Subject: New bump-and-go robot for next year's range

Hello all,

We need a toy robot for children from four up, sold in supermarkets and toy shops. It rolls about on its own and finds its way off when it hits a wall. It has three keys on the front, each with its own siren, a big button on the chest, a visor that flashes, and hands that grip. Children should be able to turn the head and raise the arms, and these should stay where they are put.

We plan on 100,000 a year. Ex-factory cost should be no more than US$7, cells not included, so please keep the works simple.

The shelf box allows a robot 340 mm high, 180 mm wide and 125 mm deep, arms down. With its cells it should weigh no more than 600 g. It plays indoors on hard, level floors and should do at least 0.15 m/s on fresh cells. It must not fall over when it meets a wall, even with both arms forward and a 25 g accessory in each hand.

It runs on ordinary household cells, and a set should last three hours of running. The toy standards apply in the US and Europe. Two points we always get caught on: a hand must survive a sideways pull of 69 N, and the battery door must need a tool, with a screw that stays in the door.

Our plant moulds, blow-moulds and rotocasts plastics, die-casts zinc, sews, sprays and prints. Turned, stamped and sprung parts, rubber, plating and circuit boards come from firms nearby.

Please send us a proposal we can tool from.

Regards,
Product management, toys

The designer's answer:

**What the brief comes down to**

- Weight: 600 g at most. I budget 545 g with cells, or 5.35 N.
- Hand pull: 69 N at the palm, 96 mm below the shoulder, is 6.6 N m at the shoulder.
- Wall: the robot must change direction by itself, at a cost that leaves little for electronics.
- Volume: 100,000 a year pays for moulds, so a shape may be complex if it saves a piece or an operation.

**Getting away from walls**

1. *One motor and a swivelling turret.* Two motors with a bumper switch would also work, but add a 17 g motor, a second gear train and more electronics. The US$7 aim decides against them. Instead, an upright spindle drives an axle inside a turret that can turn endlessly. One wheel is fixed to the axle and the other runs free. When the body is blocked, the driven tyre walks the turret round until the robot can leave.

2. *A cam keeps it straight.* The driven tyre stands 15 mm off the turret's axis, and the spindle's torque adds 11/1.8 = 6 mm to that lever. Each newton of thrust thus turns the turret with 21 N mm. A free turret would swing on rolling drag alone. A heart-shaped cam and a sprung roller hold it with 6 N mm, good for 6/21 = 0.29 N of thrust. Further round the cam gives about 8 N mm, which needs 0.38 N from the tyre. A stronger cam would suit rougher floors, but a wall that lifts the hands takes weight off that tyre. I estimate that 0.5 N remains.

3. *Gearing.* A 130-size motor turns at about 8,000 rpm on 6 V. The stages are 9:32, 10:34, 10:24 and 10:18, or 52.2 to 1. That gives 153 rpm on 22 mm tyres, or 0.18 m/s. At 0.8 N mm and 70% efficiency the axle gets 0.8 × 52.2 × 0.7 = 29 N mm, or 2.7 N at the tyre, far more than rolling needs. Crown wheels turn the drive through both right angles, because a plain pinion may shift along its axis without upsetting the mesh.

4. *A clutch for small hands.* A child will hold the wheels. A sprung gear rides over four ridges at about 22 N mm on the spindle. That equals 22 × 1.8/11 = 3.6 N at the tyre. Rolling straight, one tyre carries at most half the weight, 2.7 N, so on a floor the tyre slips first.

**Staying upright**

5. *Cells in the legs.* Four AA cells give 6 V. At 0.45 A an AA cell of some 2 Ah lasts about 4.4 h. An AAA of 1 Ah would last 2.2 h and miss the target. In the chest, 95 g of cells would sit some 115 mm higher and raise the whole centre of mass by 20 mm.

6. *Skids under the toe.* The drive axle is 21 mm ahead of the body's seam and the idlers are 59 mm behind that axle. This leaves room for the turret's well in a base 111.5 mm long. Two skids, 29 mm ahead of the axle and 1 mm off the floor, stop a forward pitch at about 2°.

**Arms that hold a pose and survive a pull**

7. *Friction shoulders.* Ratchets would click into a few poses only. A greased 14 × 2.5 O-ring sits between a 14 mm stub and an 18.1 mm bore, squeezed to 2.05 mm, or 18%. An arm held level, with 25 g in its hand, needs about 45 N mm.

8. *Load path.* The stub is moulded in one with the inner arm half, and two deep ribs run from it down the arm. The stub sees about 23 MPa at 69 N; ABS yields near 40. That leaves out the notch at the ring groove's sharp corner, which needs a radius and a sum of its own before tooling. The shoulder's two bearings in the torso are 9.8 mm apart and take up to 6,600/9.8 = 670 N each, which needs a test. A pull at the fingertips, 117 mm down, adds a fifth to both.

9. *Hands.* Four fingers form one scoop on a 2 mm pin. A spring shuts it with 3.4 N × 6.5 mm = 22 N mm; 25 g at the fingertips needs 6. The scoop is symmetrical, so one mould serves both hands.

**Head, keys and sound**

10. The neck turns 45° each way on a friction ring. A lug stops it there, so the lamp leads through its bore cannot wind up.

11. Keys and chest button move 1.1 mm on to silicone domes with carbon pills. The contacts are printed on the boards, which saves four switches. One board drives the 38 mm speaker, the motor and two red lamps. The lamps sit in a plated, fluted reflector behind a clear red visor.

12. The battery door has two tabs and one M2.5 screw. A washer on the screw's waist is meant to keep it in the door. The thread runs in a brass insert, as children's toys are opened often.

**Making the pieces**

- *Shells, arms, fingers, base, chassis, turret cap, keys, trim and other small pieces of the body:* moulded ABS, walls mostly 2 mm, 1° or more of draft on most faces and 0.6° on ribs. Most edges where mould halves close on each other lean 3°.
- *Turret, gearbox, cam, roller, first gear, clutch gear, axle crown:* moulded acetal, which serves as its own bearing on steel.
- *Motor pinion, second gear, clutch disc, centring lever:* moulded nylon, so that most plastic pairs that rub are unlike.
- *Turret pinion:* hobbed brass, as it is small and carries the spindle's full torque.
- *Wheels:* polypropylene. *Visor:* polycarbonate.
- *Tyres and dome pads:* pressed rubber and silicone.
- *Shafts and pins:* 2 mm steel, knurled where pieces are pressed on.
- *Battery contacts:* stamped, plated steel. *Springs:* coiled. *Boards:* etched FR4, soldered.
- *Bought:* motor, speaker, switch, lamps, carbon pills, O-rings, screws, washers, clip, insert.

**Leads**

- Each lead has its own size of socket on the sound board, so none can be swapped.
- Motor leads run in two clips in the front leg shell, with a spare loop. No wire enters an arm or the turret.

**Assembly and service**

1. Pass the turret and its washer up through the chassis and press on the cam. Add lever, roller and spring, then the gearbox tray.
2. Drop in the spindle and press its pinion on from below. Fit axle and turret cap, then gears and motor, and close the gearbox.
3. Lay in the idlers and screw the chassis into the base cover.
4. Fit keys and key board in the front leg shell, and contacts and switch in the rear one. Slide both under the base's hooks, screw them together and add the belt.
5. Fit speaker, button, board and collar in the front torso. Close each arm round its fingers, pin and spring, and add cover, ring and flange. Glue on the visor, and close the helmet round reflector, ears and neck. Lay arms and head in the torso, and screw on the rear.
6. Fit cells and door.

For service, four screws underneath release the whole drive; the spare loop lets it come down.

**Check against the brief**

| Target | Verdict |
|---|---|
| 340 × 180 × 125 mm | Met: 303 × 163 × 112 mm |
| 600 g with cells | To be tested; estimate 545 g |
| 0.15 m/s on fresh cells | To be tested; 0.18 m/s with 6 V at the motor, less what the board's diode and transistor take, which must stay under about (6 − 2.7) × (1 − 0.15/0.177) = 0.5 V, as the motor's winding takes some 2.7 V at 0.45 A if it stalls at 1 A; this calls for low-drop types |
| Leaves walls | Not yet met with both arms forward on a slick floor, or at a glancing hit; otherwise to be tested |
| Upright, arms forward, 25 g in each hand | To be tested; I estimate the centre of mass 10 mm behind the drive axle |
| Hands hold 25 g | To be tested; 22 N mm against 6 |
| Head and arms stay put | To be tested |
| 69 N on a hand | To be tested; about 23 MPa in the stub without its notch, up to 670 N on each shoulder bearing, and a fifth more for a pull at the fingertips |
| Household cells | Met: four AA |
| Three hours | To be tested; estimate 4.4 h |
| Door needs a tool, screw stays in it | Tool: met, a cross-head screw. Staying in: to be tested; the washer's 2 mm hole is forced over the 2.5 mm thread once, so the pull that brings it off must be measured |
| US and European toy standards | To be tested |
| Three siren keys, chest button, flashing visor | Not shown yet: the model's boards are bare, so circuit, printed contacts and siren sounds must be designed, then tested; keys, button, speaker and lamps have their places |
| 100,000 a year | The processes suit it, with moulds for nearly every plastic piece; cavities, cycle times and assembly hours are still to be worked out |
| US$7 | Not costed; one motor, no sensors, moulded bearings and shared fingers serve it, but prices for pieces, bought parts and assembly are needed before release |
| A proposal to tool from | Not yet: the points left open here come first |

Weak spots I accept:

- The light cam will not hold the turret straight on carpet.
- The clutch's torque depends on friction between two plastics, so it will scatter. Samples must show that it always slips before the motor stalls.

Weak spot I don't accept:

- With both arms forward on a slick floor, or at a glancing hit, the one driven tyre may spin until someone moves the robot. Before release for tooling it must get away by itself in trials on smooth tiles and varnished wood, with a grippier driven tyre and, if that is not enough, a weaker centring spring, which costs some straight running but must still turn the turret back after a wall and hold it there as the robot rolls. The model doesn't yet have the grippier tyre or the weaker spring.

design.py (build123d, millimetres) builds the pieces and their assembly, and ends with product, the parts list, where each made piece names the folder of its shop programs. Its other words: bodies: what moves as one, the first standing still; joins: how the copies of a body hold; joints: a tree, each at 0 in the pose drawn; flexible: thin and springy; stops: copies that meet at the end of a range; couples: gears, screws, belts and cables; followers: pushed along until they touch; rolls: how it runs on the floor; springs: their two ends; cables: drawn only; order: each copy with the way it comes from, and how far; show: about six seconds of the product at work; set: formed after fitting; along: threaded on before the wire is fixed; bends: pressed aside as the other moves; yearly: how many are made in a year; spec: the ratings, loads, sizes and flows of such a product; turn: leaves its place by turning; drives: what moves each axis; tools: tool points with their payload. Part 1 of 4:

FILE: design.py
"""Bump-and-go toy robot with siren keys, a flashing visor and sprung grippers."""

import functools
import math
from bisect import bisect
from collections import namedtuple
from itertools import accumulate

from build123d import *


# One level of a half shell: height, half width, depth from the parting and fullness (2 is an ellipse); then the
# middle of the width, the depth of the valley between the legs and of the groove in it, and how the level rises to its ends, outward and across.
Row = namedtuple("Row", "z w d n mid dip groove rise tilt skew", defaults=(0, 0, 0, 0, 0, 0))

# ---- Moulding and screws
WALL, THIN = 2.0, 1.6  # shells; ribs and small pieces
DRAFT, RIB_DRAFT, LEAN = 1.0, 0.6, 1.5  # degrees: faces, ribs and posts, shells at their parting
SHUT_OFF = 3  # degrees: the edges of windows and notches, where a mould's halves close on each other
CORNER_R, ROOT_R = 1.0, 0.5  # inside corners between walls, and the roots of ribs and posts
GATE_SINK = 0.4  # a relief that keeps a gate's scar off the next piece
GAP = 0.15  # between mouldings that meet
END_PLAY = 0.3  # for a piece of the drive that moves between two mouldings
SCREW_D, PILOT_D, CLEAR_D = 2.6, 2.05, 2.9  # pan-head tapping screws
BOSS_D, POST_D, WELL_D, SPIGOT = 5.4, 8.4, 5.6, 1.2  # a boss, and the hollow post that locates on it
SHAFT_D, RUN_D, PRESS_D = 2.0, 2.15, 1.94  # steel wire, and its running and pressed holes
WIRE_D = 0.9  # 28 AWG leads

# ---- Head, about its centre
HEAD_Z, HEAD_R = 270, 33
JAW = [(33.1, -9), (31.5, -17), (27.2, -26), (24.2, -29.7), (20.5, -32.5)]  # radius and height, down to the neck
BAND_PROUD, BAND_Z = 1.1, -9.3
VISOR_T, VISOR_LOW, VISOR_HIGH = 1.5, (-2.9, -3), (13.5, 8.5)  # edges: height at the ears, and slope in degrees
WINDOW_W, WINDOW_H, WINDOW_Z, WINDOW_Y, WINDOW_FLARE = 52, 17, 5.8, 19, 20  # behind the visor; its ends flare by that angle, and leave a blunt edge
MOUTH, MOUTH_GROOVES, MOUTH_ARC = [(12.2, -8.8), (8.9, -27.4)], 7, 36
CHIN_VENT_W, CHIN_VENT_H, CHIN_VENT_Z = 9, 1.1, -28.4
CROWN_SLOTS, SLOT_DEEP, SLOT_FALL = ((-26.5, 6.4), (0, 8), (26.5, 6.4)), 0.8, 11  # angle from the top, and width
EAR_Z, EAR_D, EAR_X, EAR_TIP, EAR_PAD_D = -1.5, 20, 34, 38, 18
EAR_PEG_D, EAR_HUB_D, EAR_FLANGE_D, EAR_SEAT_X, EAR_PAD_X = 4, 7, 8, 31.8, EAR_X - 0.05 - GATE_SINK
HEAD_SCREWS = [(-18, -17, 13.5), (18, -17, 13.5), (0, 21, 12)]  # x, z, and the boss's end ahead of the parting
REFLECTOR_Y, REFLECTOR_Z, REFLECTOR_W, REFLECTOR_H, FLUTE = 15, 5, 49, 18, 3
REFLECTOR_SCREWS = [(-8.5, -9), (8.5, -9)]
LAMPS, LAMP_D, LAMP_CLIP_Z, LAMP_CLIP_H = [(-12, 5), (12, 5)], 5, -9, 5  # 5 mm LEDs, and the clip for their leads

# ---- Neck and collar, heights from the floor
NECK_R, NECK_LOW, NECK_TOP = 20, 226.7, 237.2
NECK_GROOVE_R, NECK_JOURNAL_R, NECK_FLANGE_R, NECK_FLANGE_Z = 18.3, 15, 17.4, 221
NECK_RANGE, NECK_LUG_R, NECK_LUG_W, NECK_STOP_T = 45, 20, 5, 2.2
NECK_CORD = 1.5  # a greased friction ring
TOP_Z, TOP_FALL, NAPE_FALL = 224.5, 0.015, 0.2
NAPE = [(214, 25, 27), (TOP_Z - 0.05, 20.5, 21.5)]  # height, half width and depth
COLLAR = [Row(TOP_Z, 43.3, 29, 2.4, tilt=-TOP_FALL), Row(226, 42.6, 28.3, 2.4), Row(227.6, 38, 26.6, 2.3, tilt=0.05), Row(228.8, 27, 23, 2.1, tilt=0.09)]
COLLAR_NOTCH = [(19.5, 226.4), (25, 229.2)]
COLLAR_TAB_X, COLLAR_TAB_W, COLLAR_HOOK = 28, 7, TOP_Z - WALL - 0.7

WAIST_Z, DECK_RISE = 146, 0.011
FLANKS = [Row(WAIST_Z, 37.3, 30.2, 2.9, tilt=DECK_RISE), Row(157, 42, 31.2, 2.9, rise=1), Row(168.5, 45.7, 32, 3, rise=2.5), Row(179, 48, 32.6, 3, rise=6)]
CHEST = [Row(179, 47.4, 32, 3, rise=6), Row(181.5, 48.3, 34, 3, rise=6), Row(187, 48.7, 35.3, 3, rise=4.5), Row(197, 48.7, 35.7, 3, rise=2),
         Row(210, 48.7, 35.1, 2.9), Row(218, 48.6, 33.9, 2.8), Row(222, 47.6, 32.4, 2.6, tilt=-0.01), Row(TOP_Z, 44.6, 30, 2.4, tilt=-TOP_FALL)]
BACK = [*CHEST[:2], Row(187, 48.7, 34.6, 3, rise=4.5), Row(197, 48.7, 34.2, 3, rise=2), Row(210, 48.7, 32.5, 2.9, tilt=-0.06),
        Row(218, 48.6, 30, 2.8, tilt=-0.14), Row(222, 47.6, 28, 2.6, tilt=-0.18), Row(TOP_Z, 44.6, 25.5, 2.4, tilt=-NAPE_FALL)]
FLANK_GROOVES, FLANK_DEEP = (151.2, 157, 162.8, 168.6, 174.2), 0.8
BELLY, BELLY_PROUD = [(29.3, 184), (12, 143)], 0.8
CHEST_CREASE = [(27.6, 179.8), (16, 179.2), (7.4, 178.9), (4.2, 182.4), (5.3, 182.4), (7.9, 179.7), (16, 180), (28, 180.6)]  # under each breast, and up to the grille
LABEL_W, LABEL_H, LABEL_Z = 35, 5.6, 175.2
GRILLE_Z, GRILLE_D, GRILLE_RIM, GRILLE_CROWN = 201.3, 40, 35.3, 37.2
GRILLE_RINGS, GRILLE_HOLE_D = ((5.9, 5), (11.2, 10), (16.5, 15)), 2
SPEAKER_D, SPEAKER_Y, SPEAKER_RIM, SPEAKER_SCREW_X = 38, 28.8, 2.2, 21.2
BUTTON_Z, BUTTON_D, BUTTON_RIM, BUTTON_CROWN = 162.5, 18.2, 33, 35
BUTTON_FLANGE_D, BUTTON_FLANGE_T = 20.8, 1.2
BUTTON_SEAT, SOUND_BOARD_Y, SOUND_BOARD = 27.8, 21, (56, -11, 23)  # board: width, and edges about the button
SHOULDER_Z, SIDE_X = 205, 48.7
SHOULDER_BORE, SHOULDER_LEAD_IN, JOURNAL_D, SHOULDER_PLAY = 18.1, 0.8, 17.8, 0.3
STUB_D, SHOULDER_CORD, RING_X, RING_GROOVE = 14, 2.5, 43, 3  # a greased 14 x 2.5 O-ring, squeezed 18% across its groove
SHOULDER_RIBS, SHOULDER_RIB_H = ((37, 38.8), (RING_X - 1.1, RING_X + 1.1)), 27  # the inner bearing and the ring's track, from and to
TORSO_SCREWS = [(-29, 213, 18), (29, 213, 18), (-33.5, 168, 14), (33.5, 168, 14)]
BELT_LOOP, BELT_LOOP_W = [(36.5, 148), (38.7, 148), (43, 137.6), (41.6, 137.1), (38.1, 146), (36.5, 146.3)], 5

# ---- Belt and legs, heights from the floor
HIP_Z = 137
BELT = [Row(HIP_Z, 41.3, 34.3, 2.9), Row(WAIST_Z - 0.1, 37.7, 31.1, 2.9)]
WAIST_W, WAIST_D, WAIST_LIP, HIP_DECK_Z = 48, 17, 2.5, 141  # the spigot that the torso closes on
LEGS = [Row(22, 49.4, 44.6, 4.2, dip=3), Row(50, 48.5, 42, 4, dip=4.5), Row(72, 47.8, 40, 3.8, dip=6), Row(92, 47.1, 38.3, 3.5, dip=6.5),
        Row(108, 46, 36.8, 3.2, dip=5), Row(123, 43.9, 35.2, 3, dip=2), Row(HIP_Z, 40.9, 33, 2.9, dip=0.5, tilt=-DECK_RISE)]
CALVES = [row._replace(d=d, dip=row.dip * 0.6) for row, d in zip(LEGS, (39, 38, 37, 36, 35.5, 35, 33.6))]
THIGHS = [LEGS[0]._replace(groove=0.2), Row(36, 49, 43.3, 4.1, dip=3.7, groove=0.2), *(row._replace(groove=0.9) for row in LEGS[1:])]
LOBE_X, VALLEY_W = 24, 3.8
SHIELD, SHIELD_PROUD = [(38, 140), (32.4, 124), (20.5, 107.8)], 1.1
SHIELD_STEPS, SHIELD_STEP_FALL = [([(18.6, 130), (15, 111.8)], 1.8), ([(17.9, 129), (15.9, 116.8)], 2.2)], 0.06
KEY_Z, KEY_PITCH, KEY_W, KEY_H, KEY_BULGE, KEY_FACE = 129.8, 13.4, 10, 11, 0.6, 38.2
KEY_FLANGE_W, KEY_FLANGE_T = 13, 1.1
KEY_SEAT, KEY_BOARD_Y, KEY_BOARD = 31, 24, (56, -13, 6.2)
KNEE_X, KNEE_Z, KNEE_DISC_D, KNEE_STUD_D = 25.5, 78.5, 12, 5
KNEE_CAP = [(11, 57), (18, 88.2), (32.4, 88.2), (40.5, 57)]
KNEE_BAND = [(3.2, 86), (4.6, 81.4), (6.4, 77.4), (11, 70.8), (17.5, 65.3), (25, 63.2), (32, 64.3), (38.5, 67.5), (42.5, 71.2), (45.2, 74.2)]
KNEE_BEADS = [(0.1, 0.15), (0.8, 0.7), (1.4, 0.7), (2.7, -0.5), (2.7, -1)]  # one of the two: across, and height
SIDE_BOSS_Z, SIDE_BOSS_D, SIDE_BOSS_X = 85.5, 17, 49.6
SIDE_PLATE, SIDE_PLATE_W = [(47.9, 85), (46.9, 104)], 7
LEG_SCREWS = [(-33, 114, 20), (33, 114, 20), (-39, 54, 24), (39, 54, 24)]
LIP_SPANS, LIP_H = ((40, 72), (99, 131)), 1.3
HOOK_X, HOOK_Y, HOOK_Z, HOOK_LIP = 40.4, (6, 16), 36, 3  # the base's hooks: the stem's outer face, from and to, and the lip's underside
LEAD_CLIP_X, LEAD_CLIP_Y, LEAD_CLIP_Z, LEAD_CLIP_DEEP = 12, 24, (72, 104), 3.5  # forks for the motor's leads

# ---- Keys' domes, cells and switch
BOARD_T, BOARD_SCREW_X = 1.6, 24
MAT_T, MAT_W, MAT_SEAT, MAT_PEG_D = 1.0, 8, 0.85, 4.6
DOME_H, DOME_D, DOME_TOP_D = 4.5, 7.4, 3.6
STROKE, DOME_PRELOAD, PILL_GAP = 1.1, 0.25, 0.95  # a contact closes 0.4 before its key stops
PILL_D, PILL_T = 2.5, 0.5  # conductive carbon pills
CELL_D, CELL_L, CELL_PITCH, CELL_Y, CELL_Z = 14.3, 50.3, 14.8, 30.3, 70  # IEC LR6 (AA)
BAY_W, BAY_H, BAY_FLOOR, DOOR_Y = 60, 58, 22.8, 38
DOOR_W, DOOR_LOW, DOOR_TOP, DOOR_SCREW_Z, DOOR_TAB_W, DOOR_TAB_L = 62.4, 39.1, 107.5, 104, 4.4, 1.5
DOOR_SCREW_D, DOOR_SCREW_L, DOOR_SCREW_WAIST = 2.5, 10, (1.9, 6.5)  # a captive M2.5 screw: its waist lets it back right out of the nut
DOOR_WASHER = (2, 5, 0.5)  # its retaining washer, which the thread is driven through once
NUT_D, NUT_L, NUT_Y, NUT_POCKET = 3.5, 4, 29.5, 5  # a knurled brass M2.5 insert nut; the inner end of its boss, and the depth of its hole
STRIP_T, CONTACT_W, CONTACT_H, CONTACT_TAB_W, CONTACT_TAB_L, END_TAB_X = 0.3, 12.6, 12.5, 3, 6.2, 4.3
TAB_ROOT, TAB_R, TAB_ANGLE, SOLDER_HOLE = 1.6, 0.6, 60, (1.5, -4.6)  # the tab's bend; its hole's size and place
STUD_D, STUD_H = 2.6, 0.5  # the flat stud that a cell's pip bears on, or a spring sits round
CONTACT_BACK, FENCE, FENCE_GAP, FENCE_H = 0.7, (1.1, 2.25), 6.2, 12  # from the end wall to a contact, and to both faces of the fence; its gap passes only a pip or a spring
CELL_SEAT = BAY_H - CELL_L - CONTACT_BACK - STRIP_T - STUD_H  # from the end wall to a cell's minus end
CELL_SPRING = dict(wire=0.45, outer=4.6, active_coils=4, free_length=8, fitted_length=round(CELL_SEAT - CONTACT_BACK - STRIP_T, 1))  # 4 N; takes no set when solid
SWITCH_Z, SWITCH_Y, SWITCH_HOLES, SWITCH_TRAVEL, SWITCH_KNOB = 120, 27.5, 15, 3, 3  # SS-12F15 slide switch

# ---- Base
BASE_W, BASE_FRONT, BASE_REAR, BASE_LOW, BASE_TOP, BASE_ARC = 104, 58.5, 53, 4.5, 34, 135
TOE_R, HEEL_R, BASE_EDGE_R, BASE_DRAFT = 11, 9, 3.5, 1.5
TOE_GROOVE_R, TOE_GROOVE_DEEP = 5.5, 2.6
OPENING, OPENING_R = (72, -30, 26), 19  # under the legs: width, front and rear edge, and round the wheel well
CHASSIS_T, CHASSIS_SCREWS, CHASSIS_SEAT_Z = 1.8, [(-42, -46), (42, -46), (-22, 44.5), (22, 44.5)], 9.5
CHASSIS_RIB_T, CHASSIS_RIB_H = 1.4, 12
IDLER_X, IDLER_Y, IDLER_AXLE_L = 40, 38, 94
SKID_X, SKID_Y, SKID_Z, SKID_D = 30, -50, 1, 11  # catch the toe when the robot pitches

# ---- Bump-and-go drive
TURRET_Y, TURRET_D, TURRET_LOW, TURRET_TOP, TURRET_BOX, TURRET_SCREW_Y = -21, 48, 3, 21, (23.6, 18.6), 13.6
PIVOT_D, PIVOT_FLAT, PIVOT_TIP_D, PIVOT_TOP, COLLAR_D = 5, 2.05, 4, 32.2, 7.6
THRUST_WASHER = (5.3, 10, 1)  # nylon, M5
WHEEL_WELL, WHEEL_WELL_TOP = [(25, BASE_LOW), (21.4, 15), (19.5, 19.5), (16.4, 23.2)], 24.8  # inside radius and height
TYRE_D, TYRE_CROWN, WHEEL_D, WHEEL_W, WHEEL_HUB_W, WHEEL_X, AXLE_L = 22, 1, 18, 6, 6.4, 15, 36
# The centring cam holds the turret straight ahead with 6 N mm, and turns it back there with 8. The turret's pivot, its washer and the roller's pin run in silicone grease.
CAM_Z, CAM_T, CAM_PRESS, ROLLER_D, ROLLER_T = 26.7, 2.8, 0.16, 9, 3
CAM_NOTCH = (0.06, 40)  # how much the notch is steepened, and the degrees over which that fades
FOLLOWER_L, FOLLOWER_SWING, FOLLOWER_H, FOLLOWER_SEAT = 27, 23, 4.7, (13.5, 1.5)  # the centring lever, and its spring's seat along and across it
CENTRING_SPRING = dict(wire=0.6, outer=5.1, active_coils=15, free_length=20, fitted_length=18)  # 1.9 to 7.1 N, light enough for one tyre to swing the turret at a wall
CENTRING_GUIDE = 7  # how far the cheeks of its abutment guide it
Gear = namedtuple("Gear", "module teeth shift trim", defaults=(0,))  # shift, and trim of the tips, in modules
MOTOR_PINION, FIRST_CROWN = Gear(0.5, 9, 0.45, 0.1), 32
FIRST_PINION, SECOND_WHEEL = Gear(0.5, 10, 0.3, 0.2), Gear(0.5, 34, -0.1)
SECOND_PINION, CLUTCH_WHEEL = Gear(0.7, 10, 0.3, 0.2), Gear(0.7, 24, -0.1)
TURRET_PINION, AXLE_CROWN = Gear(0.6, 10, 0.4, 0.1), 18
PRESSURE_ANGLE, BACKLASH, TRAIN_ANGLE = 20, 0.04, 120
PINION_L, PINION_BORE = 4.5, 1.95
MOTOR_Z, MOTOR_W, MOTOR_H, MOTOR_L, MOTOR_SHAFT, MOTOR_NOSE_D, MOTOR_TAIL_D = 39.4, 20.1, 15.1, 25, 9.4, 6.15, 10  # 130 size
GEARBOX_T, GEARBOX_LOW, GEARBOX_TOP, BEARING_Z = 1.5, 29.8, 53.1, (34.6, 48.5)
GEARBOX = [(x, TURRET_Y + y) for x, y in ((-10, -10), (10, -10), (10, 9.5), (29.6, 9.5), (29.6, 30.6), (-21.8, 30.6), (-21.8, 10))]
GEARBOX_POSTS = [(x, TURRET_Y + y) for x, y in ((-26.5, 14), (28.8, 4.7), (0, 35.3))]  # the centring lever turns on the first
POST_FLOAT = 0.6  # how far each post may stray along its socket in the tray
CLUTCH_Z, CLUTCH_D, CLUTCH_RIDGE, CLUTCH_FLANK, GEAR_W, UPPER_MESH_Z = 38.9, 10, 0.5, 35, 3, 43.1
CLUTCH_SPRING = dict(wire=0.4, outer=4.6, active_coils=4, free_length=9.7, fitted_length=6)
SPINDLE_L, SPINDLE_COLLAR, GEAR_SHAFT_Z, GEAR_SHAFT_L = 37, (3.6, 0.8), 31.5, 20
CLUTCH_CLIP, CLIP_GROOVE_W = (1.5, 4, 0.4), 0.5  # DIN 6799 size 1.5

# ---- Left arm, about the shoulder's axis in the plane of its seam
ARM_X, ARM_FACE = 59.5, -10.1
# height, half depth, middle, skew; then width and fullness of the outer and of the inner half
GLOVE = [(-101, 13, -5.5, 0, 19.8, 4, 1, 3), (-97.5, 13.5, -5.5, 0, 21.7, 4, 2.2, 3), (-92.5, 13.6, -5.3, 0, 20.6, 3.8, 6, 2.8), (-87, 13.7, -4.9, 0, 18.7, 3.5, 10.8, 2.6),
         (-82.5, 13.8, -4.4, 0, 17.3, 3.2, 12.2, 2.6), (-75, 14, -3.4, 0.03, 16, 2.9, 10.3, 2.7), (-62, 15.7, -1.5, 0.11, 16.2, 2.9, 11.2, 2.9), (-50.5, 17, 0, 0.16, 16.8, 2.9, 12.6, 3)]
UPPER_ARM = [(-58, 14.4, -0.3, 0, 14.6, 2.6, 10.3, 2.9), (-37, 16.2, 0, 0, 16.4, 2.6, 11.1, 3), (-22, 16.4, 0, 0, 15.8, 2.7, 10.3, 3.6), (-8, 16.6, 0, 0, 16, 2.7, 9.6, 4.5)]
THUMB = [(-106.4, 1.4, -22.3, 0, 1.5, 2.2, 1.5, 2.2), (-105, 2.8, -22.2, 0, 3, 2.3, 3, 2.3), (-100, 3.4, -21.6, 0, 4.2, 2.4, 4.2, 2.4), (-93, 4.6, -19.8, 0, 5.3, 2.4, 5.4, 2.3),
         (-86, 6.2, -16.8, 0, 5.8, 2.4, 7.6, 2), (-79, 6.2, -13.6, 0, 4.4, 2, 7.4, 1.9), (-71, 4, -12.4, 0, 1.8, 2, 3, 1.9)]
PALM_Z, KNUCKLE_RIM = -96, [(-1, -96), (6, -97), (12, -98.7), (25, -99.4)]
COVER = [Row(-58, 15.4, 25.2, 3.2), Row(-37, 17, 26.7, 3.2), Row(-21, 17.1, 25.7, 3.2), Row(-7, 17.4, 26.4, 3.1), Row(0, 17.5, 25.4, 3), Row(4.5, 16.9, 24, 2.9),
         Row(9, 15.1, 22, 2.8, tilt=-0.01), Row(13, 12.1, 19.2, 2.7, tilt=-0.02), Row(16, 7.8, 15.3, 2.5, tilt=-0.03), Row(17.4, 3.9, 11, 2.3, tilt=-0.03), Row(17.8, 1.4, 6.5, 2.2, tilt=-0.03)]
COVER_EDGE, COVER_EDGE_R, COVER_T, COVER_GROOVE = [(-14, -10.8), (11.6, -14.2), (10.4, -62)], 9.5, 1.7, (7.9, 8.7)
COVER_PEG_Z, COVER_PEG_D, ARM_PLATE_R = -42, 3, 15.2
ARM_SCREWS = [(0, -22), (1, -62)]
ARM_GATE_Z = -30  # on the outer half's seam face, at the back
ARM_RIB_Y, ARM_RIB = (3.5, 5.3), [(-14, 4.5), (0, 4), (8, -7), (8, -28), (-6, -57), (-14, -58)]  # two deep ribs from the shoulder down the arm
FLANGE_D, FLANGE_T, STUB_BORE, THRUST_RING_D = 22, 2.5, 10.4, 21
FINGERS = [(21.2, -97), (12.8, -113.6), (6.3, -116.6), (-5.8, -110.6), (-8.8, -99)]
FINGER_RIM = [(-12, -104.4), (-3.5, -104.4), (-1, -106.8), (9.8, -106.8), (12.6, -101.2), (24, -103.2)]
FINGER_W, HAND_Y = 5.4, -5.5
KNUCKLE, LEVER_W, LEVER_T, LEVER_L, GRIP_RANGE, KNUCKLE_PIN_L = (14.7, -96), 8, 4.4, 10, 30, 18
GRIP_ARM, GRIP_SEAT, GRIP_PEG_D = 6.5, (1.3, 14.3), 3.1  # the spring's lever, its two seats and its guide
GRIP_SPRING = dict(wire=0.45, outer=4.5, active_coils=10, free_length=18.5, fitted_length=round(GRIP_SEAT[1] - GRIP_SEAT[0], 1))

X, Y, Z = Vector(1, 0, 0), Vector(0, 1, 0), Vector(0, 0, 1)
LOW = (Align.CENTER, Align.CENTER, Align.MIN)
FAR = 70  # further than any wall lies from its parting


# ---------------------------------------------------------------- shapes that many pieces share
def slope(degrees):
    return math.tan(math.radians(degrees))


def row_at(rows, z):
    """The level at height z, on curves that pass through the rows and never overshoot them."""
    rates = [[(v - u) / (b.z - a.z) for u, v in zip(a, b)] for a, b in zip(rows, rows[1:])]
    slopes = [rates[0], *([2 * p * q / (p + q) if p * q > 0 else 0 for p, q in zip(a, b)] for a, b in zip(rates, rates[1:])), rates[-1]]
    k = min(max(bisect([r.z for r in rows], z) - 1, 0), len(rows) - 2)
    h = rows[k + 1].z - rows[k].z
    t = min(max((z - rows[k].z) / h, 0), 1)
    return Row(*((1 + 2 * t) * (1 - t) ** 2 * a + t * (1 - t) ** 2 * h * p + t * t * (3 - 2 * t) * b + t * t * (t - 1) * h * q
                 for a, b, p, q in zip(rows[k], rows[k + 1], slopes[k], slopes[k + 1])))._replace(z=z)


def grown(rows, z, grow):
    """That level, moved out by grow square to the surface."""
    row, a, b = (row_at(rows, z + step) for step in (0, -1, 1))
    return row._replace(w=row.w + grow * min(math.hypot(1, (b.w - a.w) / 2), 1.3), d=row.d + grow * min(math.hypot(1, (b.d - a.d) / 2), 1.3))


def levels(rows, grow=0.0, low=None, high=None, count=12):
    """Levels at even steps along the outline: a loft through uneven ones bulges."""
    low, high = rows[0].z if low is None else low, rows[-1].z if high is None else high
    fine = [row_at(rows, low + (high - low) * k / 200) for k in range(201)]
    run = [0, *accumulate(math.hypot(b.z - a.z, max(abs(b.w - a.w), abs(b.d - a.d))) for a, b in zip(fine, fine[1:]))]
    spots = [(bisect(run, s := run[-1] * k / (count - 1)) - 1, s) for k in range(1, count - 1)]
    heights = [low, *(fine[i].z + (high - low) / 200 * (s - run[i]) / (run[i + 1] - run[i]) for i, s in spots), high]
    return [grown(rows, z, grow) for z in heights]


def arch(row, start, end, steps):
    """Part of a level's outline, between two angles from the parting; it leans in from there by the draft."""
    def point(t):
        r = (abs(math.cos(t)) ** row.n + abs(math.sin(t)) ** row.n) ** (-1 / row.n)
        y = row.d * r * abs(math.sin(t))
        x = (row.w - slope(LEAN) * y) * r * math.cos(t)
        y -= row.dip * max(1 - abs(x) / LOBE_X, 0) ** 2.5
        return Vector(row.mid + x, -y, row.z + row.rise * (x / row.w) ** 2 + row.tilt * y + row.skew * (row.mid + x))

    step = (end - start) / steps
    ways = [(point(start + step / 100) - point(start)) * 100, (point(end) - point(end - step / 100)) * 100]
    return Edge.make_spline([point(start + step * k) for k in range(steps + 1)], ways, parameters=list(range(steps + 1)), scale=False)


def outline(row):
    if not row.dip:
        return Wire([arch(row, 0, math.pi, 18)])
    edge = math.acos(VALLEY_W / 2 / row.w)
    right, left = arch(row, 0, edge, 11), arch(row, math.pi - edge, math.pi, 11)
    floor = [end + Vector(side * 0.8, 1, -row.tilt) * row.groove for end, side in ((right @ 1, -1), (left @ 0, 1)) if row.groove]
    return Wire([right, *Wire.make_polygon([right @ 1, *floor, left @ 0], close=False).edges(), left])


def skin(*bands):
    """The solid half body ahead of the XZ plane. Each band of levels is one smooth surface; bands meet in a crease."""
    wires = [[outline(row) for row in band] for band in bands]
    faces = [face for band in wires for face in Shell.make_loft(band).faces()]
    ends = [wires[0][0], wires[-1][-1]]
    chords = [Edge.make_line(end @ 0, end @ 1) for end in ends]
    rim = [edge for face in faces for edge in face.edges() if all(abs((edge @ t).Y) < 1e-5 for t in (0, 0.5, 1))]
    caps = [Face(Wire([*end.edges(), chord])) for end, chord in zip(ends, chords)]
    return Solid(Shell([*faces, *caps, Face(Wire(rim + chords))]))


def peg(at, way, d, length, draft=0.0):
    """A round peg or hole, d across at its start, that widens by the draft."""
    plane = Plane(at, z_dir=way)
    return Solid.make_cone(d / 2, d / 2 + length * slope(draft), length, plane) if draft else Solid.make_cylinder(d / 2, length, plane)


def shape(points, radius=0.0, inset=0.0):
    """A polygon on the XY plane, moved in by inset, with its corners rounded."""
    corners = [Vector(*p) for p in points]
    if sum(a.cross(b).Z for a, b in zip(corners, corners[1:] + corners[:1])) < 0:
        corners.reverse()
    normals = [Z.cross(b - a).normalized() for a, b in zip(corners, corners[1:] + corners[:1])]
    face = Face(Wire.make_polygon([p + (a + b) * inset / (1 + a.dot(b)) for p, a, b in zip(corners, normals[-1:] + normals, normals)]))
    return face.fillet_2d(radius, face.vertices()) if radius else face


def oblong(x0, x1, y0, y1, radius=0.0):
    return shape([(x0, y0), (x1, y0), (x1, y1), (x0, y1)], radius)


def both_sides(points):
    return [*points, *((-x, y) for x, y in reversed(points))]


def prism(face, plane, start, end, draft=0.0):
    """An outline drawn along the plane's normal from start to end, narrowing on its way by the draft."""
    way = face.normal_at() * abs(end - start)
    solid = Solid.extrude_taper(face, way, draft) if draft else Solid.extrude(face, way)
    return plane.offset(start) * (solid if solid.center().Z * (end - start) > 0 else solid.mirror(Plane.XY))


def tub(face, plane, start, end, draft, radius):
    """Such an outline, rounded where its walls meet its far end."""
    solid = prism(face, plane, start, end, draft)
    return solid.fillet(radius, edges_on(solid, plane.offset(end)))


def edges_on(solid, plane):
    return [edge for edge in solid.edges() if lies_on(edge, plane)]


def lies_on(edge, plane):
    return all(abs((edge @ t - plane.origin).dot(plane.z_dir)) < 1e-3 for t in (0, 0.5, 1))


def roots(builder, parting=Plane.XZ):
    """The edges where the last feature meets what was there, other than in the parting."""
    return [edge for edge in builder.edges(Select.NEW) if not lies_on(edge, parting)]


def rounded_end(body, end, radius=CORNER_R):
    """A half body, rounded where its skin meets its lower (0) or upper (-1) end."""
    cap = body.faces().filter_by(GeomType.PLANE).sort_by(Axis.Z)[end]
    return body.fillet(radius, [edge for edge in cap.edges() if not lies_on(edge, Plane.XZ)])


def lofted(plane, *sections):
    """A block through rectangles, each given as its distance along the plane's normal and its four edges."""
    return Solid.make_loft([plane.offset(at) * oblong(*edges).outer_wire() for at, *edges in sections], ruled=True)


def on_skin(rows, x, z, out=0.0):
    """The point of a half body at x and z, lifted off it by out."""
    row, y = grown(rows, z, out), 0
    for _ in range(8):
        y = row.d * max(1 - abs(x / (row.w - slope(LEAN) * y)) ** row.n, 0) ** (1 / row.n)
    return Vector(x, row.dip * max(1 - abs(x) / LOBE_X, 0) ** 2.5 - y, z)


def bevelled(points, radius, rows, low, high, bevel):
    """A rounded polygon drawn along the pull, whose wall moves in by bevel between two heights above a half body."""
    def rim(inset, place):
        edges = shape(points, radius - inset, inset).outer_wire().edges()
        return [Edge.make_spline([place((edge @ (k / 6)).X, (edge @ (k / 6)).Y) for k in range(7)], parameters=list(range(7))) for edge in edges]

    draft = math.copysign(0.3, bevel)
    rims = [rim(-draft, lambda x, z: Vector(x, -8, z)), rim(0, lambda x, z: on_skin(rows, x, z, low)),
            rim(bevel, lambda x, z: on_skin(rows, x, z, high)), rim(bevel + draft, lambda x, z: Vector(x, -48, z))]
    walls = [Face.make_surface_from_curves(a, b) for near, far in zip(rims, rims[1:]) for a, b in zip(near, far)]
    return Solid(Shell([*walls, Face(Wire(rims[0])), Face(Wire(rims[-1]))]))


def turned(points, arc=360, axis=Axis.Z, plane=Plane.XZ):
    """A polygon of radii and heights, revolved."""
    return Solid.revolve(plane * shape(points), arc, axis)


def lens(d, low, rim, crown, edge=0.0):
    """A disc along Z from low to rim, domed up to crown, with a chamfer of edge."""
    r = ((d / 2 - edge) ** 2 + (crown - rim) ** 2) / (2 * (crown - rim))
    with BuildPart() as disc:
        with BuildSketch(Plane.XZ):
            with BuildLine():
                Polyline((0, crown), (0, low), (d / 2, low), *([(d / 2, rim - edge)] if edge else []), (d / 2 - edge, rim))
                RadiusArc((d / 2 - edge, rim), (0, crown), -r)
            make_face()
        revolve(axis=Axis.Z)
    return disc.part.solid()


def ahead(x, y, z):
    """A place that lies y ahead of a shell's parting."""
    return Vector(x, -y, z)


def bosses(screws, d=BOSS_D):
    return [peg(ahead(x, y, z), -Y, d, FAR, RIB_DRAFT) for x, z, y in screws]


def pilot_hole(depth):
    """The hole for a tapping screw, with its lead-in."""
    mouth = PILOT_D / 2 + 0.05
    return turned([(0, -0.1), (SCREW_D / 2 + 0.1, -0.1), (mouth, 0.5), (mouth - depth * slope(RIB_DRAFT), depth), (0, depth)])


def pilots(screws, depth=9):
    return [Plane(ahead(x, y, z), z_dir=-Y) * pilot_hole(depth) for x, z, y in screws]


def posts(screws, past=False):
    """Hollow posts of a rear shell, which reach across the parting to the front shell's bosses; past: only that reach."""
    return [peg((x, y + SPIGOT, z), -Y, POST_D, y + SPIGOT + (0 if past else FAR), RIB_DRAFT) for x, z, y in screws]


def wells(screws):
    """The way of each screw and its driver down a post, and the socket for the boss."""
    way = turned([(0, -SPIGOT - 0.1), (BOSS_D / 2 + 0.4, -SPIGOT - 0.1), (BOSS_D / 2 + 0.1, -SPIGOT + 0.3), (BOSS_D / 2 + 0.1, 0), (CLEAR_D / 2, 0), (CLEAR_D / 2, THIN),
                  (WELL_D / 2, THIN), (WELL_D / 2 + FAR * slope(RIB_DRAFT), THIN + FAR), (0, THIN + FAR)])
    return [Plane((x, y, z), z_dir=-Y) * way for x, z, y in screws]


def board_bosses(z, y):
    """Two bosses for a board, stepped to hold its dome pad."""
    return [solid for x in (-BOARD_SCREW_X, BOARD_SCREW_X) for solid in (peg(ahead(x, y, z), -Y, MAT_PEG_D, WALL), peg(ahead(x, y + MAT_SEAT, z), -Y, BOSS_D + 0.6, FAR, RIB_DRAFT))]


def lead_clip(length):
    """A fork that points to +Z, with its tips at z = 0, and grips two leads side by side."""
    slot = shape(both_sides([(WIRE_D, -LEAD_CLIP_DEEP), (WIRE_D + 0.03, -0.8), (WIRE_D + 0.55, 0.1)]))
    return prism(oblong(-2.5, 2.5, -0.6, 0.6), Plane.XY, 0, -length, -RIB_DRAFT) - prism(slot, Plane.XZ, -2, 2)


# ---------------------------------------------------------------- head
def helmet_form(grow=0.0, lower=0.0):
    """The front half of the helmet's ball and jaw; lower drops its crown."""
    r = HEAD_R + grow
    cheek, bulge, corner, chin, neck = [(x + grow * a, z - grow * b) for (x, z), (a, b) in zip(JAW, ((1, 0), (0.95, 0.3), (0.85, 0.55), (0.7, 0.7), (0.35, 1)))]
    with BuildPart() as form:
        with BuildSketch(Plane.XZ):
            with BuildLine():
                ThreePointArc((0, r - lower), (r * math.sqrt(0.5), r * math.sqrt(0.5) - lower), (r, -lower))
                Line((r, -lower), cheek)
                ThreePointArc(cheek, bulge, corner)
                ThreePointArc(corner, chin, neck)
                Polyline(neck, (0, neck[1] - 1.5), (0, r - lower))
            make_face()
        revolve(axis=Axis((0, 0, 0), -Z), revolution_arc=180)
    return form.part


def between(low, high):
    """All between two planes that slope toward the face; each is its height at the ears and its slope."""
    return prism(shape([(y, z - y * slope(angle)) for (z, angle), y in ((low, -FAR), (low, 1), (high, 1), (high, -FAR))]), Plane.YZ, -FAR, FAR)


def between_ears(x):
    return prism(oblong(-x, x, -FAR, FAR), Plane.XZ, 0, FAR, RIB_DRAFT)


def ear_holes():
    return [peg((side * (EAR_SEAT_X - 1), 0, EAR_Z), X * side, EAR_PEG_D + 2 * GAP, 5) for side in (-1, 1)]


def neck_hole():
    """The helmet's grip on the neck, with a notch for each of its keys."""
    floor = NECK_TOP - HEAD_Z
    seat = turned([(0, floor - 3), (NECK_GROOVE_R + 0.1, floor - 3), (NECK_GROOVE_R + 0.1, floor + WALL), (NECK_R + 0.3, floor + WALL + 0.1), (NECK_R + 0.3, floor + 6), (0, floor + 6)])
    return seat.fuse(prism(oblong(-NECK_R - 0.1, NECK_R + 0.1, floor - 3, floor + 3), Plane.XZ, -1, NECK_LUG_W / 2 + 0.05))


@functools.cache
def helmet_outside():
    """What both helmet halves show: the ball, the band under the visor, the ear pads and the slots in the crown."""
    with BuildPart() as outside:
        add(helmet_form())
        r = HEAD_R + BAND_PROUD
        add(turned([(0, BAND_Z - 1.4), (r - 2, BAND_Z - 1.4), (r - 0.3, BAND_Z + 0.3), (r + 0.3, -2), (0, -2)], 180, Axis((0, 0, 0), -Z)) & between((-FAR, 0), VISOR_LOW))
        add(peg((-FAR, 0, EAR_Z), X, EAR_PAD_D, 2 * FAR))
        add(between_ears(EAR_PAD_X), mode=Mode.INTERSECT)
        floor = peg((0, 1, 0), -Y, 2 * (HEAD_R - SLOT_DEEP + slope(SLOT_FALL)), 22, -SLOT_FALL)
        slots = [prism(shape(both_sides([(w / 2, 1), (w / 2 + 1.2, -20)])), Plane.XY, 24, FAR).rotate(Axis.Y, angle) for angle, w in CROWN_SLOTS]
        add([slot - floor for slot in slots], mode=Mode.SUBTRACT)
    return outside.part


def helmet_room():
    return helmet_form(-WALL, 0.7) + (peg((-FAR, 0, EAR_Z), X, EAR_FLANGE_D + 1, 2 * FAR) & between_ears(EAR_SEAT_X))


def make_helmet_front():
    mounts = [(x, z, REFLECTOR_Y) for x, z in REFLECTOR_SCREWS]
    with BuildPart() as room:
        add(helmet_room())
        add(bosses(HEAD_SCREWS + mounts), mode=Mode.SUBTRACT)
    with BuildPart() as helmet:
        add(helmet_outside())
        # mouth: a raised plate with a groove round it and seven across it
        mouth, jaw = both_sides(MOUTH), [Row(z, r, r, 2) for r, z in reversed(JAW)]
        add(bevelled(mouth, 0.5, jaw, -0.6, 0.2, -1.1) - helmet_form(-0.5) - between((BAND_Z - 0.9, 0), (0, 0)), mode=Mode.SUBTRACT)
        add(bevelled(mouth, 2, jaw, -0.7, 0.5, 1.3) & helmet_form(0.35))
        cheek, notch = Edge.make_three_point_arc(*JAW[:3]), ((-0.25, 0), (0.7, -1.1), (0.7, 1.1))
        for t in (0.2 + 0.126 * k for k in range(MOUTH_GROOVES)):
            section = [cheek @ t + Z.cross(cheek % t) * out + (cheek % t) * along for out, along in notch]
            add(turned([(p.X, p.Y) for p in section], MOUTH_ARC).rotate(Axis.Z, -90 - MOUTH_ARC / 2), mode=Mode.SUBTRACT)
        add(room.part, mode=Mode.SUBTRACT)
        for y in (9, HEAD_R + 1):
            with BuildSketch(Plane.XZ.offset(y)):
                with Locations((0, WINDOW_Z)):
                    RectangleRounded(WINDOW_W + 2 * (y - WINDOW_Y) * slope(WINDOW_FLARE), WINDOW_H + 2 * (y - 9) * slope(RIB_DRAFT), 4)
        loft(ruled=True, mode=Mode.SUBTRACT)
        with BuildSketch(Plane.XZ.offset(NECK_R + 1)):
            with Locations((0, CHIN_VENT_Z)):
                Rectangle(CHIN_VENT_W, CHIN_VENT_H)
        extrude(amount=8, taper=-RIB_DRAFT, mode=Mode.SUBTRACT)
        add([*pilots(HEAD_SCREWS), *pilots(mounts, 13.5), *ear_holes(), neck_hole()], mode=Mode.SUBTRACT)
    return helmet.part


def make_helmet_rear():
    with BuildPart() as room:
        add(helmet_room())
        add(posts(HEAD_SCREWS), mode=Mode.SUBTRACT)
    with BuildPart() as helmet:
        add(helmet_outside())
        add(room.part, mode=Mode.SUBTRACT)
        add(posts(HEAD_SCREWS, past=True))
        add([*wells(HEAD_SCREWS), *ear_holes(), neck_hole()], mode=Mode.SUBTRACT)
    return helmet.part


def make_visor():
    with BuildPart() as visor:
        add(helmet_form(VISOR_T + 0.05))
        add(helmet_form(0.05), mode=Mode.SUBTRACT)
        add(between((VISOR_LOW[0] + GAP, VISOR_LOW[1]), VISOR_HIGH), mode=Mode.INTERSECT)
        add(peg((-FAR, 0, EAR_Z), X, EAR_PAD_D + 2 * GAP, 2 * FAR), mode=Mode.SUBTRACT)
    return visor.part


def make_ear():
    """Along Z, from the back of its cap. A hub holds the cap clear of the helmet's gate."""
    seat = EAR_SEAT_X - EAR_X - 0.05
    with BuildPart() as ear:
        add(lens(EAR_D, 0, 1.2, EAR_TIP - EAR_X))
        add(turned([(0, 0.2), (0, -1), (EAR_D / 2 + 1, -1), (EAR_D / 2 + 1, 0.35), (EAR_PEG_D / 2, 0), (EAR_PEG_D / 2, 0.2)]), mode=Mode.SUBTRACT)
        add(turned([(0, 0.5), (EAR_HUB_D / 2, 0.5), (EAR_HUB_D / 2, 0.05 - GATE_SINK), (EAR_PEG_D / 2, -GATE_SINK), (EAR_PEG_D / 2, seat),
                    (EAR_FLANGE_D / 2, seat - 0.1), (EAR_FLANGE_D / 2, seat - 1.2), (0, seat - 1.5)]))
    return ear.part


def make_reflector():
    """A fluted plate that faces +Z, with a sleeve for each lamp; the flutes show through the visor."""
    with BuildPart() as reflector:
        with BuildSketch():
            with Locations((0, REFLECTOR_Z)):
                RectangleRounded(REFLECTOR_W, REFLECTOR_H, 4)
            with Locations((0, REFLECTOR_SCREWS[0][1] + 3)):
                RectangleRounded(2 * REFLECTOR_SCREWS[1][0] + 7, 13, 3)
        extrude(amount=-THIN)
        flutes = [prism(shape([(x - 1.2, -0.1), (x + 1.2, -0.1), (x + 0.3, 0.9), (x - 0.3, 0.9)]), Plane.XZ, 2, -12) for x in (FLUTE * (k - 7) for k in range(15))]
        add(flutes)
        add(Plane((0, LAMP_CLIP_Z, -THIN - LAMP_CLIP_H), x_dir=X, z_dir=-Z) * lead_clip(LAMP_CLIP_H + 0.5))
        with Locations(*LAMPS):
            Cylinder(LAMP_D / 2 + 1.2, 1.3, align=LOW)
            Hole(LAMP_D / 2 + 0.05)
        with Locations(*REFLECTOR_SCREWS):
            Hole(CLEAR_D / 2)
    return reflector.part


def neck_bore():
    return turned([(0, NECK_FLANGE_Z - 3), (13.1, NECK_FLANGE_Z - 3), (13.3, NECK_LOW + 1.6), (16.6, NECK_LOW + 2), (16.8, NECK_TOP + 5), (0, NECK_TOP + 5)])


def make_neck():
    low, top = NECK_FLANGE_Z - THIN, NECK_TOP + WALL + GAP
    with BuildPart() as neck:
        add(turned([(0, low - 0.6), (NECK_FLANGE_R, low), (NECK_FLANGE_R, NECK_FLANGE_Z), (NECK_JOURNAL_R, NECK_FLANGE_Z + 0.1), (NECK_JOURNAL_R, TOP_Z), (NECK_FLANGE_R, TOP_Z + 0.1),
                    (NECK_FLANGE_R, NECK_LOW - 0.1), (NECK_R, NECK_LOW), (NECK_R, NECK_TOP - 0.05), (NECK_GROOVE_R, NECK_TOP), (NECK_GROOVE_R, top - 0.1), (NECK_R, top),
                    (NECK_R, top + 1.4), (0, top + 2)]))
        with Locations((0, 0, NECK_TOP - 0.5)):  # keys for the helmet
            Box(2 * NECK_R - 0.4, NECK_LUG_W, WALL + 1, align=LOW)
        with Locations((0, -NECK_LUG_R / 2, low + 0.1)):  # stop lug
            Box(NECK_LUG_W, NECK_LUG_R, THIN - 0.2, align=LOW)
        add(neck_bore(), mode=Mode.SUBTRACT)
    return neck.part


def collar_notch(drop=0.0):
    face = Plane.XZ * shape(both_sides([*COLLAR_NOTCH, (COLLAR_NOTCH[1][0] + 4, COLLAR_NOTCH[1][1] + 4)]), inset=-drop)
    return Solid.extrude(face.translate((0, 1, -0.12)), Vector(0, -40, 40 * 0.12))


def make_collar():
    """A bib on the front of the shoulders. Its hooks go under the rear shell, and its lip under the neck."""
    with BuildPart() as room:
        add(skin([Row(TOP_Z - 1, 40, 27, 2.3), Row(TOP_Z + 1.2, 38, 25.6, 2.3, tilt=0.02), Row(227.1, 27, 22.6, 2.1, tilt=0.08)]))
        add([collar_notch(THIN), peg((0, 0, TOP_Z - 2), Z, 2 * (NECK_R + 1.6), 10), prism(oblong(-FAR, FAR, -THIN, 1), Plane.XY, TOP_Z - 2, TOP_Z + 8)], mode=Mode.SUBTRACT)
    with BuildPart() as collar:
        add(skin(levels(COLLAR, count=12)))
        add([room.part, collar_notch()], mode=Mode.SUBTRACT)
        add(turned([(0, TOP_Z - 2), (NECK_FLANGE_R + 0.2, TOP_Z - 2), (NECK_FLANGE_R + 0.2, NECK_LOW - 0.5), (NECK_R + 0.2, NECK_LOW - 0.5), (NECK_R + 0.4, NECK_TOP), (0, NECK_TOP)]), mode=Mode.SUBTRACT)
        # hooks
        low, bite = COLLAR_HOOK - 1.3, COLLAR_HOOK + 0.5
        side = prism(shape([(-1.5, TOP_Z + 0.5), (-1.4, low), (2.4, low), (2.4, COLLAR_HOOK), (0, bite), (0, TOP_Z + 0.5)]), Plane.YZ, -FAR, FAR)
        add([side & prism(oblong(x - COLLAR_TAB_W / 2, x + COLLAR_TAB_W / 2, -5, 5), Plane.XY, TOP_Z + 1, low, DRAFT) for x in (-COLLAR_TAB_X, COLLAR_TAB_X)])
        add(prism(shape([(0, bite), (1, bite + 10), (-10 * slope(SHUT_OFF), bite + 10)]), Plane.YZ, -FAR, FAR), mode=Mode.SUBTRACT)  # draft
    return collar.part


# ---------------------------------------------------------------- torso
def torso_form(chest, grow):
    """The torso without its ribs, for what lies inside the wall."""
    flanks = levels(FLANKS, grow - 0.4, low=WAIST_Z - grow, count=6)
    flanks[0] = flanks[0]._replace(rise=0, tilt=DECK_RISE)
    upper = levels(chest, grow, low=chest[1].z + 1, high=TOP_Z + grow, count=14)
    upper[-1] = upper[-1]._replace(tilt=chest[-1].tilt)
    return rounded_end(skin(flanks, [flanks[-1], upper[0]], upper), 0)


def belly_form(grow):
    return skin([row._replace(rise=0) for row in levels(FLANKS, grow, WAIST_Z + 0.05, BELLY[0][1] - 0.5, 6)])


def torso_outside(chest):
    """Ribbed flanks under the chest, the plate between them, and half of each belt loop."""
    edges = [WAIST_Z, *FLANK_GROOVES, chest[0].z]
    bulge = ((0, -FLANK_DEEP), (0.2, -0.25), (0.45, 0.05), (0.7, 0.1), (0.88, -0.2), (1, -FLANK_DEEP))
    ribs = [[grown(FLANKS, a + (b - a) * f, out) for f, out in bulge] for a, b in zip(edges, edges[1:])]
    ribs[0][0], ribs[-1][-1] = FLANKS[0], chest[0]
    with BuildPart() as outside:
        add(skin(*ribs, levels(chest, count=22)))
        add(belly_form(BELLY_PROUD) & bevelled(both_sides(BELLY), 1.6, FLANKS, -0.9, BELLY_PROUD + 0.1, 1.3))
        loop = prism(shape(BELT_LOOP), Plane.XZ, 0, BELT_LOOP_W, RIB_DRAFT)
        add([loop, loop.mirror(Plane.YZ)])
    return outside.part


def shoulder_ribs(corner=0.0):
    """The inner bearing of each shoulder, the track of its friction ring, and two webs that tie them to the side."""
    low, high = SHOULDER_Z - SHOULDER_RIB_H / 2, SHOULDER_Z + SHOULDER_RIB_H / 2
    bearing, track = SHOULDER_RIBS
    pockets = [prism(oblong(start, end, low + THIN, high - THIN, CORNER_R), Plane.XZ, -1, 33, RIB_DRAFT) for start, end in ((bearing[1], track[0]), (track[1], SIDE_X + 3))]
    ribs = prism(oblong(bearing[0], SIDE_X + 1, low, high, corner), Plane.XZ, -1, 33, -RIB_DRAFT) - pockets
    return [ribs, ribs.mirror(Plane.YZ)]


def torso_roots(room):
    """Where posts and ribs stand on the torso's wall, other than in the narrow pockets between and above the shoulders' ribs."""
    hollow, top = room.solids().sort_by(SortBy.VOLUME)[-1].edges(), SHOULDER_Z + SHOULDER_RIB_H / 2
    return [edge for edge in roots(room) if edge in hollow and (edge.center().Z < top or abs(edge.center().X) < SHOULDER_RIBS[0][0] - 1)]


def shoulder_bore():
    """Half of a shoulder's bore. Its mouth flares, and leads the journals and the ring in as the shells close."""
    r, mouth = SHOULDER_BORE / 2, SHOULDER_BORE / 2 + SHOULDER_LEAD_IN
    depth, height = r * math.sqrt(1 - (r / mouth) ** 2), r * r / mouth
    with BuildSketch() as section:
        with BuildLine():
            Polyline((-depth, height), (0, mouth), (1, mouth), (1, -mouth), (0, -mouth), (-depth, -height))
            ThreePointArc((-depth, -height), (-r, 0), (-depth, height))
        make_face()
    return prism(section.face(), Plane.YZ, SHOULDER_RIBS[0][0] - 1, SIDE_X + 1.3).translate((0, 0, SHOULDER_Z))


def torso_notches():
    """Where shoulders, neck and waist pass between the halves."""
    return [shoulder_bore(), shoulder_bore().mirror(Plane.YZ), peg((0, 0, TOP_Z - 4), Z, 2 * NECK_JOURNAL_R + 2 * GAP, 5),
            prism(oblong(-WAIST_W / 2 - GAP, WAIST_W / 2 + GAP, WAIST_Z - 1, WAIST_Z + 4), Plane.XZ, 0, WAIST_D + 0.1, SHUT_OFF)]


def collar_notches():
    return [prism(oblong(x - COLLAR_TAB_W / 2 - 0.1, x + COLLAR_TAB_W / 2 + 0.1, TOP_Z - 3, TOP_Z + 1), Plane.XZ, -1, 1.55) for x in (-COLLAR_TAB_X, COLLAR_TAB_X)]

def make_torso_front():
    grille, button = Plane.XZ.shift_origin((0, 0, GRILLE_Z)), Plane.XZ.shift_origin((0, 0, BUTTON_Z))
    clamps = [(side * SPEAKER_SCREW_X, GRILLE_Z, SPEAKER_Y - SPEAKER_RIM + 0.05) for side in (-1, 1)]
    stop = (NECK_LUG_R * math.sin(math.radians(NECK_RANGE)) + NECK_LUG_W / 2 * math.cos(math.radians(NECK_RANGE))) - 0.2
    with BuildPart() as room:
        add(torso_form(CHEST, -WALL))
        stops = prism(oblong(stop, stop + NECK_STOP_T, NECK_FLANGE_Z - 2.4, TOP_Z), Plane.XZ, 33, 10.5, RIB_DRAFT)
        add([*bosses(TORSO_SCREWS), *bosses([(0, GRILLE_Z, clamps[0][2] + 0.3)], SPEAKER_D + 2.8), *shoulder_ribs(CORNER_R)], mode=Mode.SUBTRACT)
        fillet(torso_roots(room), ROOT_R)
        add([stops, stops.mirror(Plane.YZ), *bosses(clamps)], mode=Mode.SUBTRACT)
        add([*bosses([(0, BUTTON_Z, BUTTON_SEAT)], BUTTON_D + 3), *board_bosses(BUTTON_Z, SOUND_BOARD_Y)], mode=Mode.SUBTRACT)
        add((grille * lens(SPEAKER_D - 2, 20, GRILLE_RIM - THIN, GRILLE_CROWN - WALL)) & peg(ahead(0, 25, GRILLE_Z), -Y, SPEAKER_D - 2.6, 15, -DRAFT))
        add(peg(ahead(0, SPEAKER_Y, GRILLE_Z), Y, SPEAKER_D + 0.2, 5, DRAFT))
    with BuildPart() as torso:
        add(torso_outside(CHEST))
        crease = prism(shape(CHEST_CREASE), Plane.XZ, 26, 36, -RIB_DRAFT) - belly_form(BELLY_PROUD - 0.45)
        add([crease, crease.mirror(Plane.YZ)], mode=Mode.SUBTRACT)
        add(peg(ahead(0, GRILLE_RIM - 1, GRILLE_Z), -Y, GRILLE_D + 1.2, 2, 40), mode=Mode.SUBTRACT)
        add(grille * lens(GRILLE_D, 30.5, GRILLE_RIM, GRILLE_CROWN, 0.7))
        # the shallow seat of the name label
        label = both_sides([(LABEL_W / 2, LABEL_Z - LABEL_H / 2), (LABEL_W / 2, LABEL_Z + LABEL_H / 2)])
        add(bevelled(label, 0.4, FLANKS, 0, BELLY_PROUD + 0.2, -0.8) - belly_form(BELLY_PROUD - 0.4), mode=Mode.SUBTRACT)
        add(room.part, mode=Mode.SUBTRACT)
        with BuildSketch(grille.offset(SPEAKER_Y)):
            for radius, count in GRILLE_RINGS:
                with PolarLocations(radius, count, start_angle=90):
                    Circle(GRILLE_HOLE_D / 2)
        extrude(amount=10, mode=Mode.SUBTRACT)
        with BuildSketch(button.offset(BUTTON_SEAT - 1)):
            Circle(BUTTON_D / 2 + 0.25)
        extrude(amount=10, taper=RIB_DRAFT, mode=Mode.SUBTRACT)
        add(prism(oblong(-0.9, 0.9, BUTTON_Z - 12, BUTTON_Z - 8), Plane.XZ, BUTTON_SEAT - 1, BUTTON_SEAT + 1.5), mode=Mode.SUBTRACT)  # keyway
        screws = [(x, BUTTON_Z, SOUND_BOARD_Y) for x in (-BOARD_SCREW_X, BOARD_SCREW_X)]
        add([*pilots(TORSO_SCREWS), *pilots(clamps, 6.4), *pilots(screws, 6.9), *torso_notches(), *collar_notches()], mode=Mode.SUBTRACT)
    return torso.part


def nape(inset=0.0):
    """The level seat behind the neck."""
    return skin([Row(z - inset, w - inset, d - inset, 2, tilt=-TOP_FALL) for z, w, d in NAPE])


def make_torso_rear():
    with BuildPart() as room:
        add([torso_form(BACK, -WALL), nape(WALL)])
        add([*posts(TORSO_SCREWS), *shoulder_ribs()], mode=Mode.SUBTRACT)
        fillet(torso_roots(room), ROOT_R)
    with BuildPart() as torso:
        add([torso_outside(BACK), nape()])
        add(room.part, mode=Mode.SUBTRACT)
        add(posts(TORSO_SCREWS, past=True))
        add([*wells(TORSO_SCREWS), *torso_notches()], mode=Mode.SUBTRACT)
    return torso.part


def make_chest_button():
    """Along Z, from the face of its flange that lies on the torso."""
    rim, crown, board = BUTTON_RIM - BUTTON_SEAT, BUTTON_CROWN - BUTTON_SEAT, SOUND_BOARD_Y - BUTTON_SEAT
    with BuildPart() as button:
        add(lens(BUTTON_D + 1, 0, rim - 0.2, crown) & peg((0, 0, 0), Z, BUTTON_D + 0.1, 10, -DRAFT))
        with BuildSketch():  # flange
            Circle(BUTTON_FLANGE_D / 2)
        extrude(amount=-BUTTON_FLANGE_T)
        add(prism(oblong(-0.7, 0.7, -BUTTON_D / 2 - 1.1, 0), Plane.XY, -0.5, 1.3))  # key
        add([prism(oblong(-2, 2, y - 0.6, y + 0.6), Plane.XY, -1, board + STROKE, DRAFT) for y in (-BUTTON_D / 2 + 0.2, BUTTON_D / 2 - 0.2)])  # legs that stop on the board
        add(lens(BUTTON_D - 2, -BUTTON_FLANGE_T, rim - THIN - 0.2, crown - THIN) & peg((0, 0, -BUTTON_FLANGE_T), Z, BUTTON_D - 2.9, 10, -DRAFT), mode=Mode.SUBTRACT)
        add(peg((0, 0, board + DOME_H - DOME_PRELOAD), Z, 2.8, crown - 1 - board - DOME_H, DRAFT))  # stem
    return button.part


# ---------------------------------------------------------------- belt, legs and keys
def belt_form(grow=0.0, past=0.0):
    half = skin([row._replace(z=row.z + step, w=row.w + grow, d=row.d + grow) for row, step in zip(BELT, (-past, past))])
    return [half, half.mirror(Plane.XZ)]


def make_belt():
    with BuildPart() as belt:
        add(belt_form())
        add(belt_form(-THIN, 0.01), mode=Mode.SUBTRACT)
    return belt.part


def base_side(inset=0.0):
    """The base as seen from the side, in y and z."""
    lean, r = slope(BASE_DRAFT), BASE_ARC - inset
    with BuildSketch() as side:
        Polygon((-BASE_FRONT + inset, BASE_LOW), (BASE_REAR - inset, BASE_LOW), (BASE_REAR - inset - 40 * lean, BASE_LOW + 40), (-BASE_FRONT + inset + 40 * lean, BASE_LOW + 40), align=None)
        with Locations((0, BASE_TOP - BASE_ARC)):
            Circle(r, mode=Mode.INTERSECT)
        for end, radius in ((-1, TOE_R), (1, HEEL_R)):
            fillet(side.vertices().filter_by(lambda v: v.Y > BASE_LOW + 1 and v.X * end > 40).sort_by(Axis.X)[0 if end < 0 else -1], radius - inset)
    return side.face()


def base_deck():
    """All that lies under a leg shell's lower edge, which follows the base's arch."""
    # It leaves the seam on a tangent, 0.2 above the arch's crown, so that the mould shuts off
    r, centre, angle = BASE_ARC + 0.05, BASE_TOP - BASE_ARC, math.radians(SHUT_OFF)
    touch = (-r * math.sin(angle), centre + r * math.cos(angle))
    with BuildSketch() as side:
        with BuildLine():
            Polyline(touch, (1, centre + r / math.cos(angle) + slope(SHUT_OFF)), (1, centre), (-r, centre))
            RadiusArc((-r, centre), touch, r)
        make_face()
    return prism(side.face(), Plane.YZ, -FAR, FAR)


def leg_form(rows, grow, low=None, high=None, valley=True, count=10):
    band = [row if valley else row._replace(dip=0) for row in levels(rows, grow, low, high, count)]
    return skin(band)


def hip_plug(grow):
    """The top of the legs inside the belt, and the spigot above it."""
    inset = THIN + GAP - grow
    rows = [BELT[0]._replace(z=HIP_Z - 1.5 + 2 * grow, w=BELT[0].w - inset + 0.5, d=BELT[0].d - inset + 0.4), grown(BELT, HIP_DECK_Z + grow, 0)]
    rows[1] = rows[1]._replace(w=rows[1].w - inset, d=rows[1].d - inset, tilt=-DECK_RISE)
    w, lip = WAIST_W / 2 + grow, WAIST_Z + WALL + 0.05
    spigot = [(w, HIP_Z), (w, lip + 3)] if grow else [(w, HIP_Z), (w, lip), (w + WAIST_LIP, lip), (w + WAIST_LIP, lip + WALL)]
    lean = slope(SHUT_OFF) - slope(RIB_DRAFT)  # its sides follow the torso's notch
    ends = [Plane.XZ.offset(y) * shape(both_sides([(x - y * lean, z) for x, z in spigot]), inset=y * slope(RIB_DRAFT)).outer_wire() for y in (0, WAIST_D + grow)]
    with BuildPart() as plug:
        add(rounded_end(skin(rows), -1) if grow else skin(rows))
        add(Solid.make_loft(ends, ruled=True))
        fillet(roots(plug), CORNER_R - grow)
    return plug.part


def side_bosses(inset=0.0):
    boss = lens(SIDE_BOSS_D - 2 * inset, 40, SIDE_BOSS_X - 0.9 - inset, SIDE_BOSS_X - inset)
    boss = (Plane((0, 0, SIDE_BOSS_Z), x_dir=Y, z_dir=X) * boss) & prism(oblong(-FAR, FAR, 0, 2 * FAR), Plane.XZ, 0, FAR)
    return [boss, boss.mirror(Plane.YZ)]


def side_plates():
    """The strip on each thigh's seam, above the boss."""
    plate = prism(shape([*SIDE_PLATE, *((x - 2, z) for x, z in reversed(SIDE_PLATE))]), Plane.XZ, 0, SIDE_PLATE_W, LEAN)
    return [plate, plate.mirror(Plane.YZ)]


def ledges():
    """A ledge along each side, which slides under the base's hooks until its shoulder meets their stems."""
    inner, end = HOOK_X - 1.8, HOOK_Y[1]
    spread = [(y, (y - end) * slope(RIB_DRAFT)) for y in (1.5, 40)]
    ledge = lofted(Plane.XZ, (0, inner, FAR, HOOK_Z - 2.1, HOOK_Z - 0.7), *((y, inner - more, FAR, HOOK_Z - 2.3 - more, HOOK_Z - 0.05 + more) for y, more in spread))
    ledge -= prism(shape([(inner - 2, 1), (HOOK_X + 1.2, 1), (HOOK_X + 0.22, -1.5), (HOOK_X + 0.06, -end), (inner - 2, -end)]), Plane.XY, HOOK_Z - 4, HOOK_Z + 2)
    return [ledge, ledge.mirror(Plane.YZ)]


def lips(outer, inner, start, end, past=0.0):
    """The step along both side seams of the legs, between two depths in the wall."""
    strips = []
    for low, high in LIP_SPANS:
        edges = [Edge.make_spline([Vector(row.w, row.z) for row in levels(LEGS, -depth, low - past, high + past, 5)]) for depth in (outer, inner)]
        strip = prism(Face(Wire([*edges, *(Edge.make_line(edges[0] @ t, edges[1] @ t) for t in (0, 1))])), Plane.XZ, start, end)
        strips += [strip, strip.mirror(Plane.YZ)]
    return strips
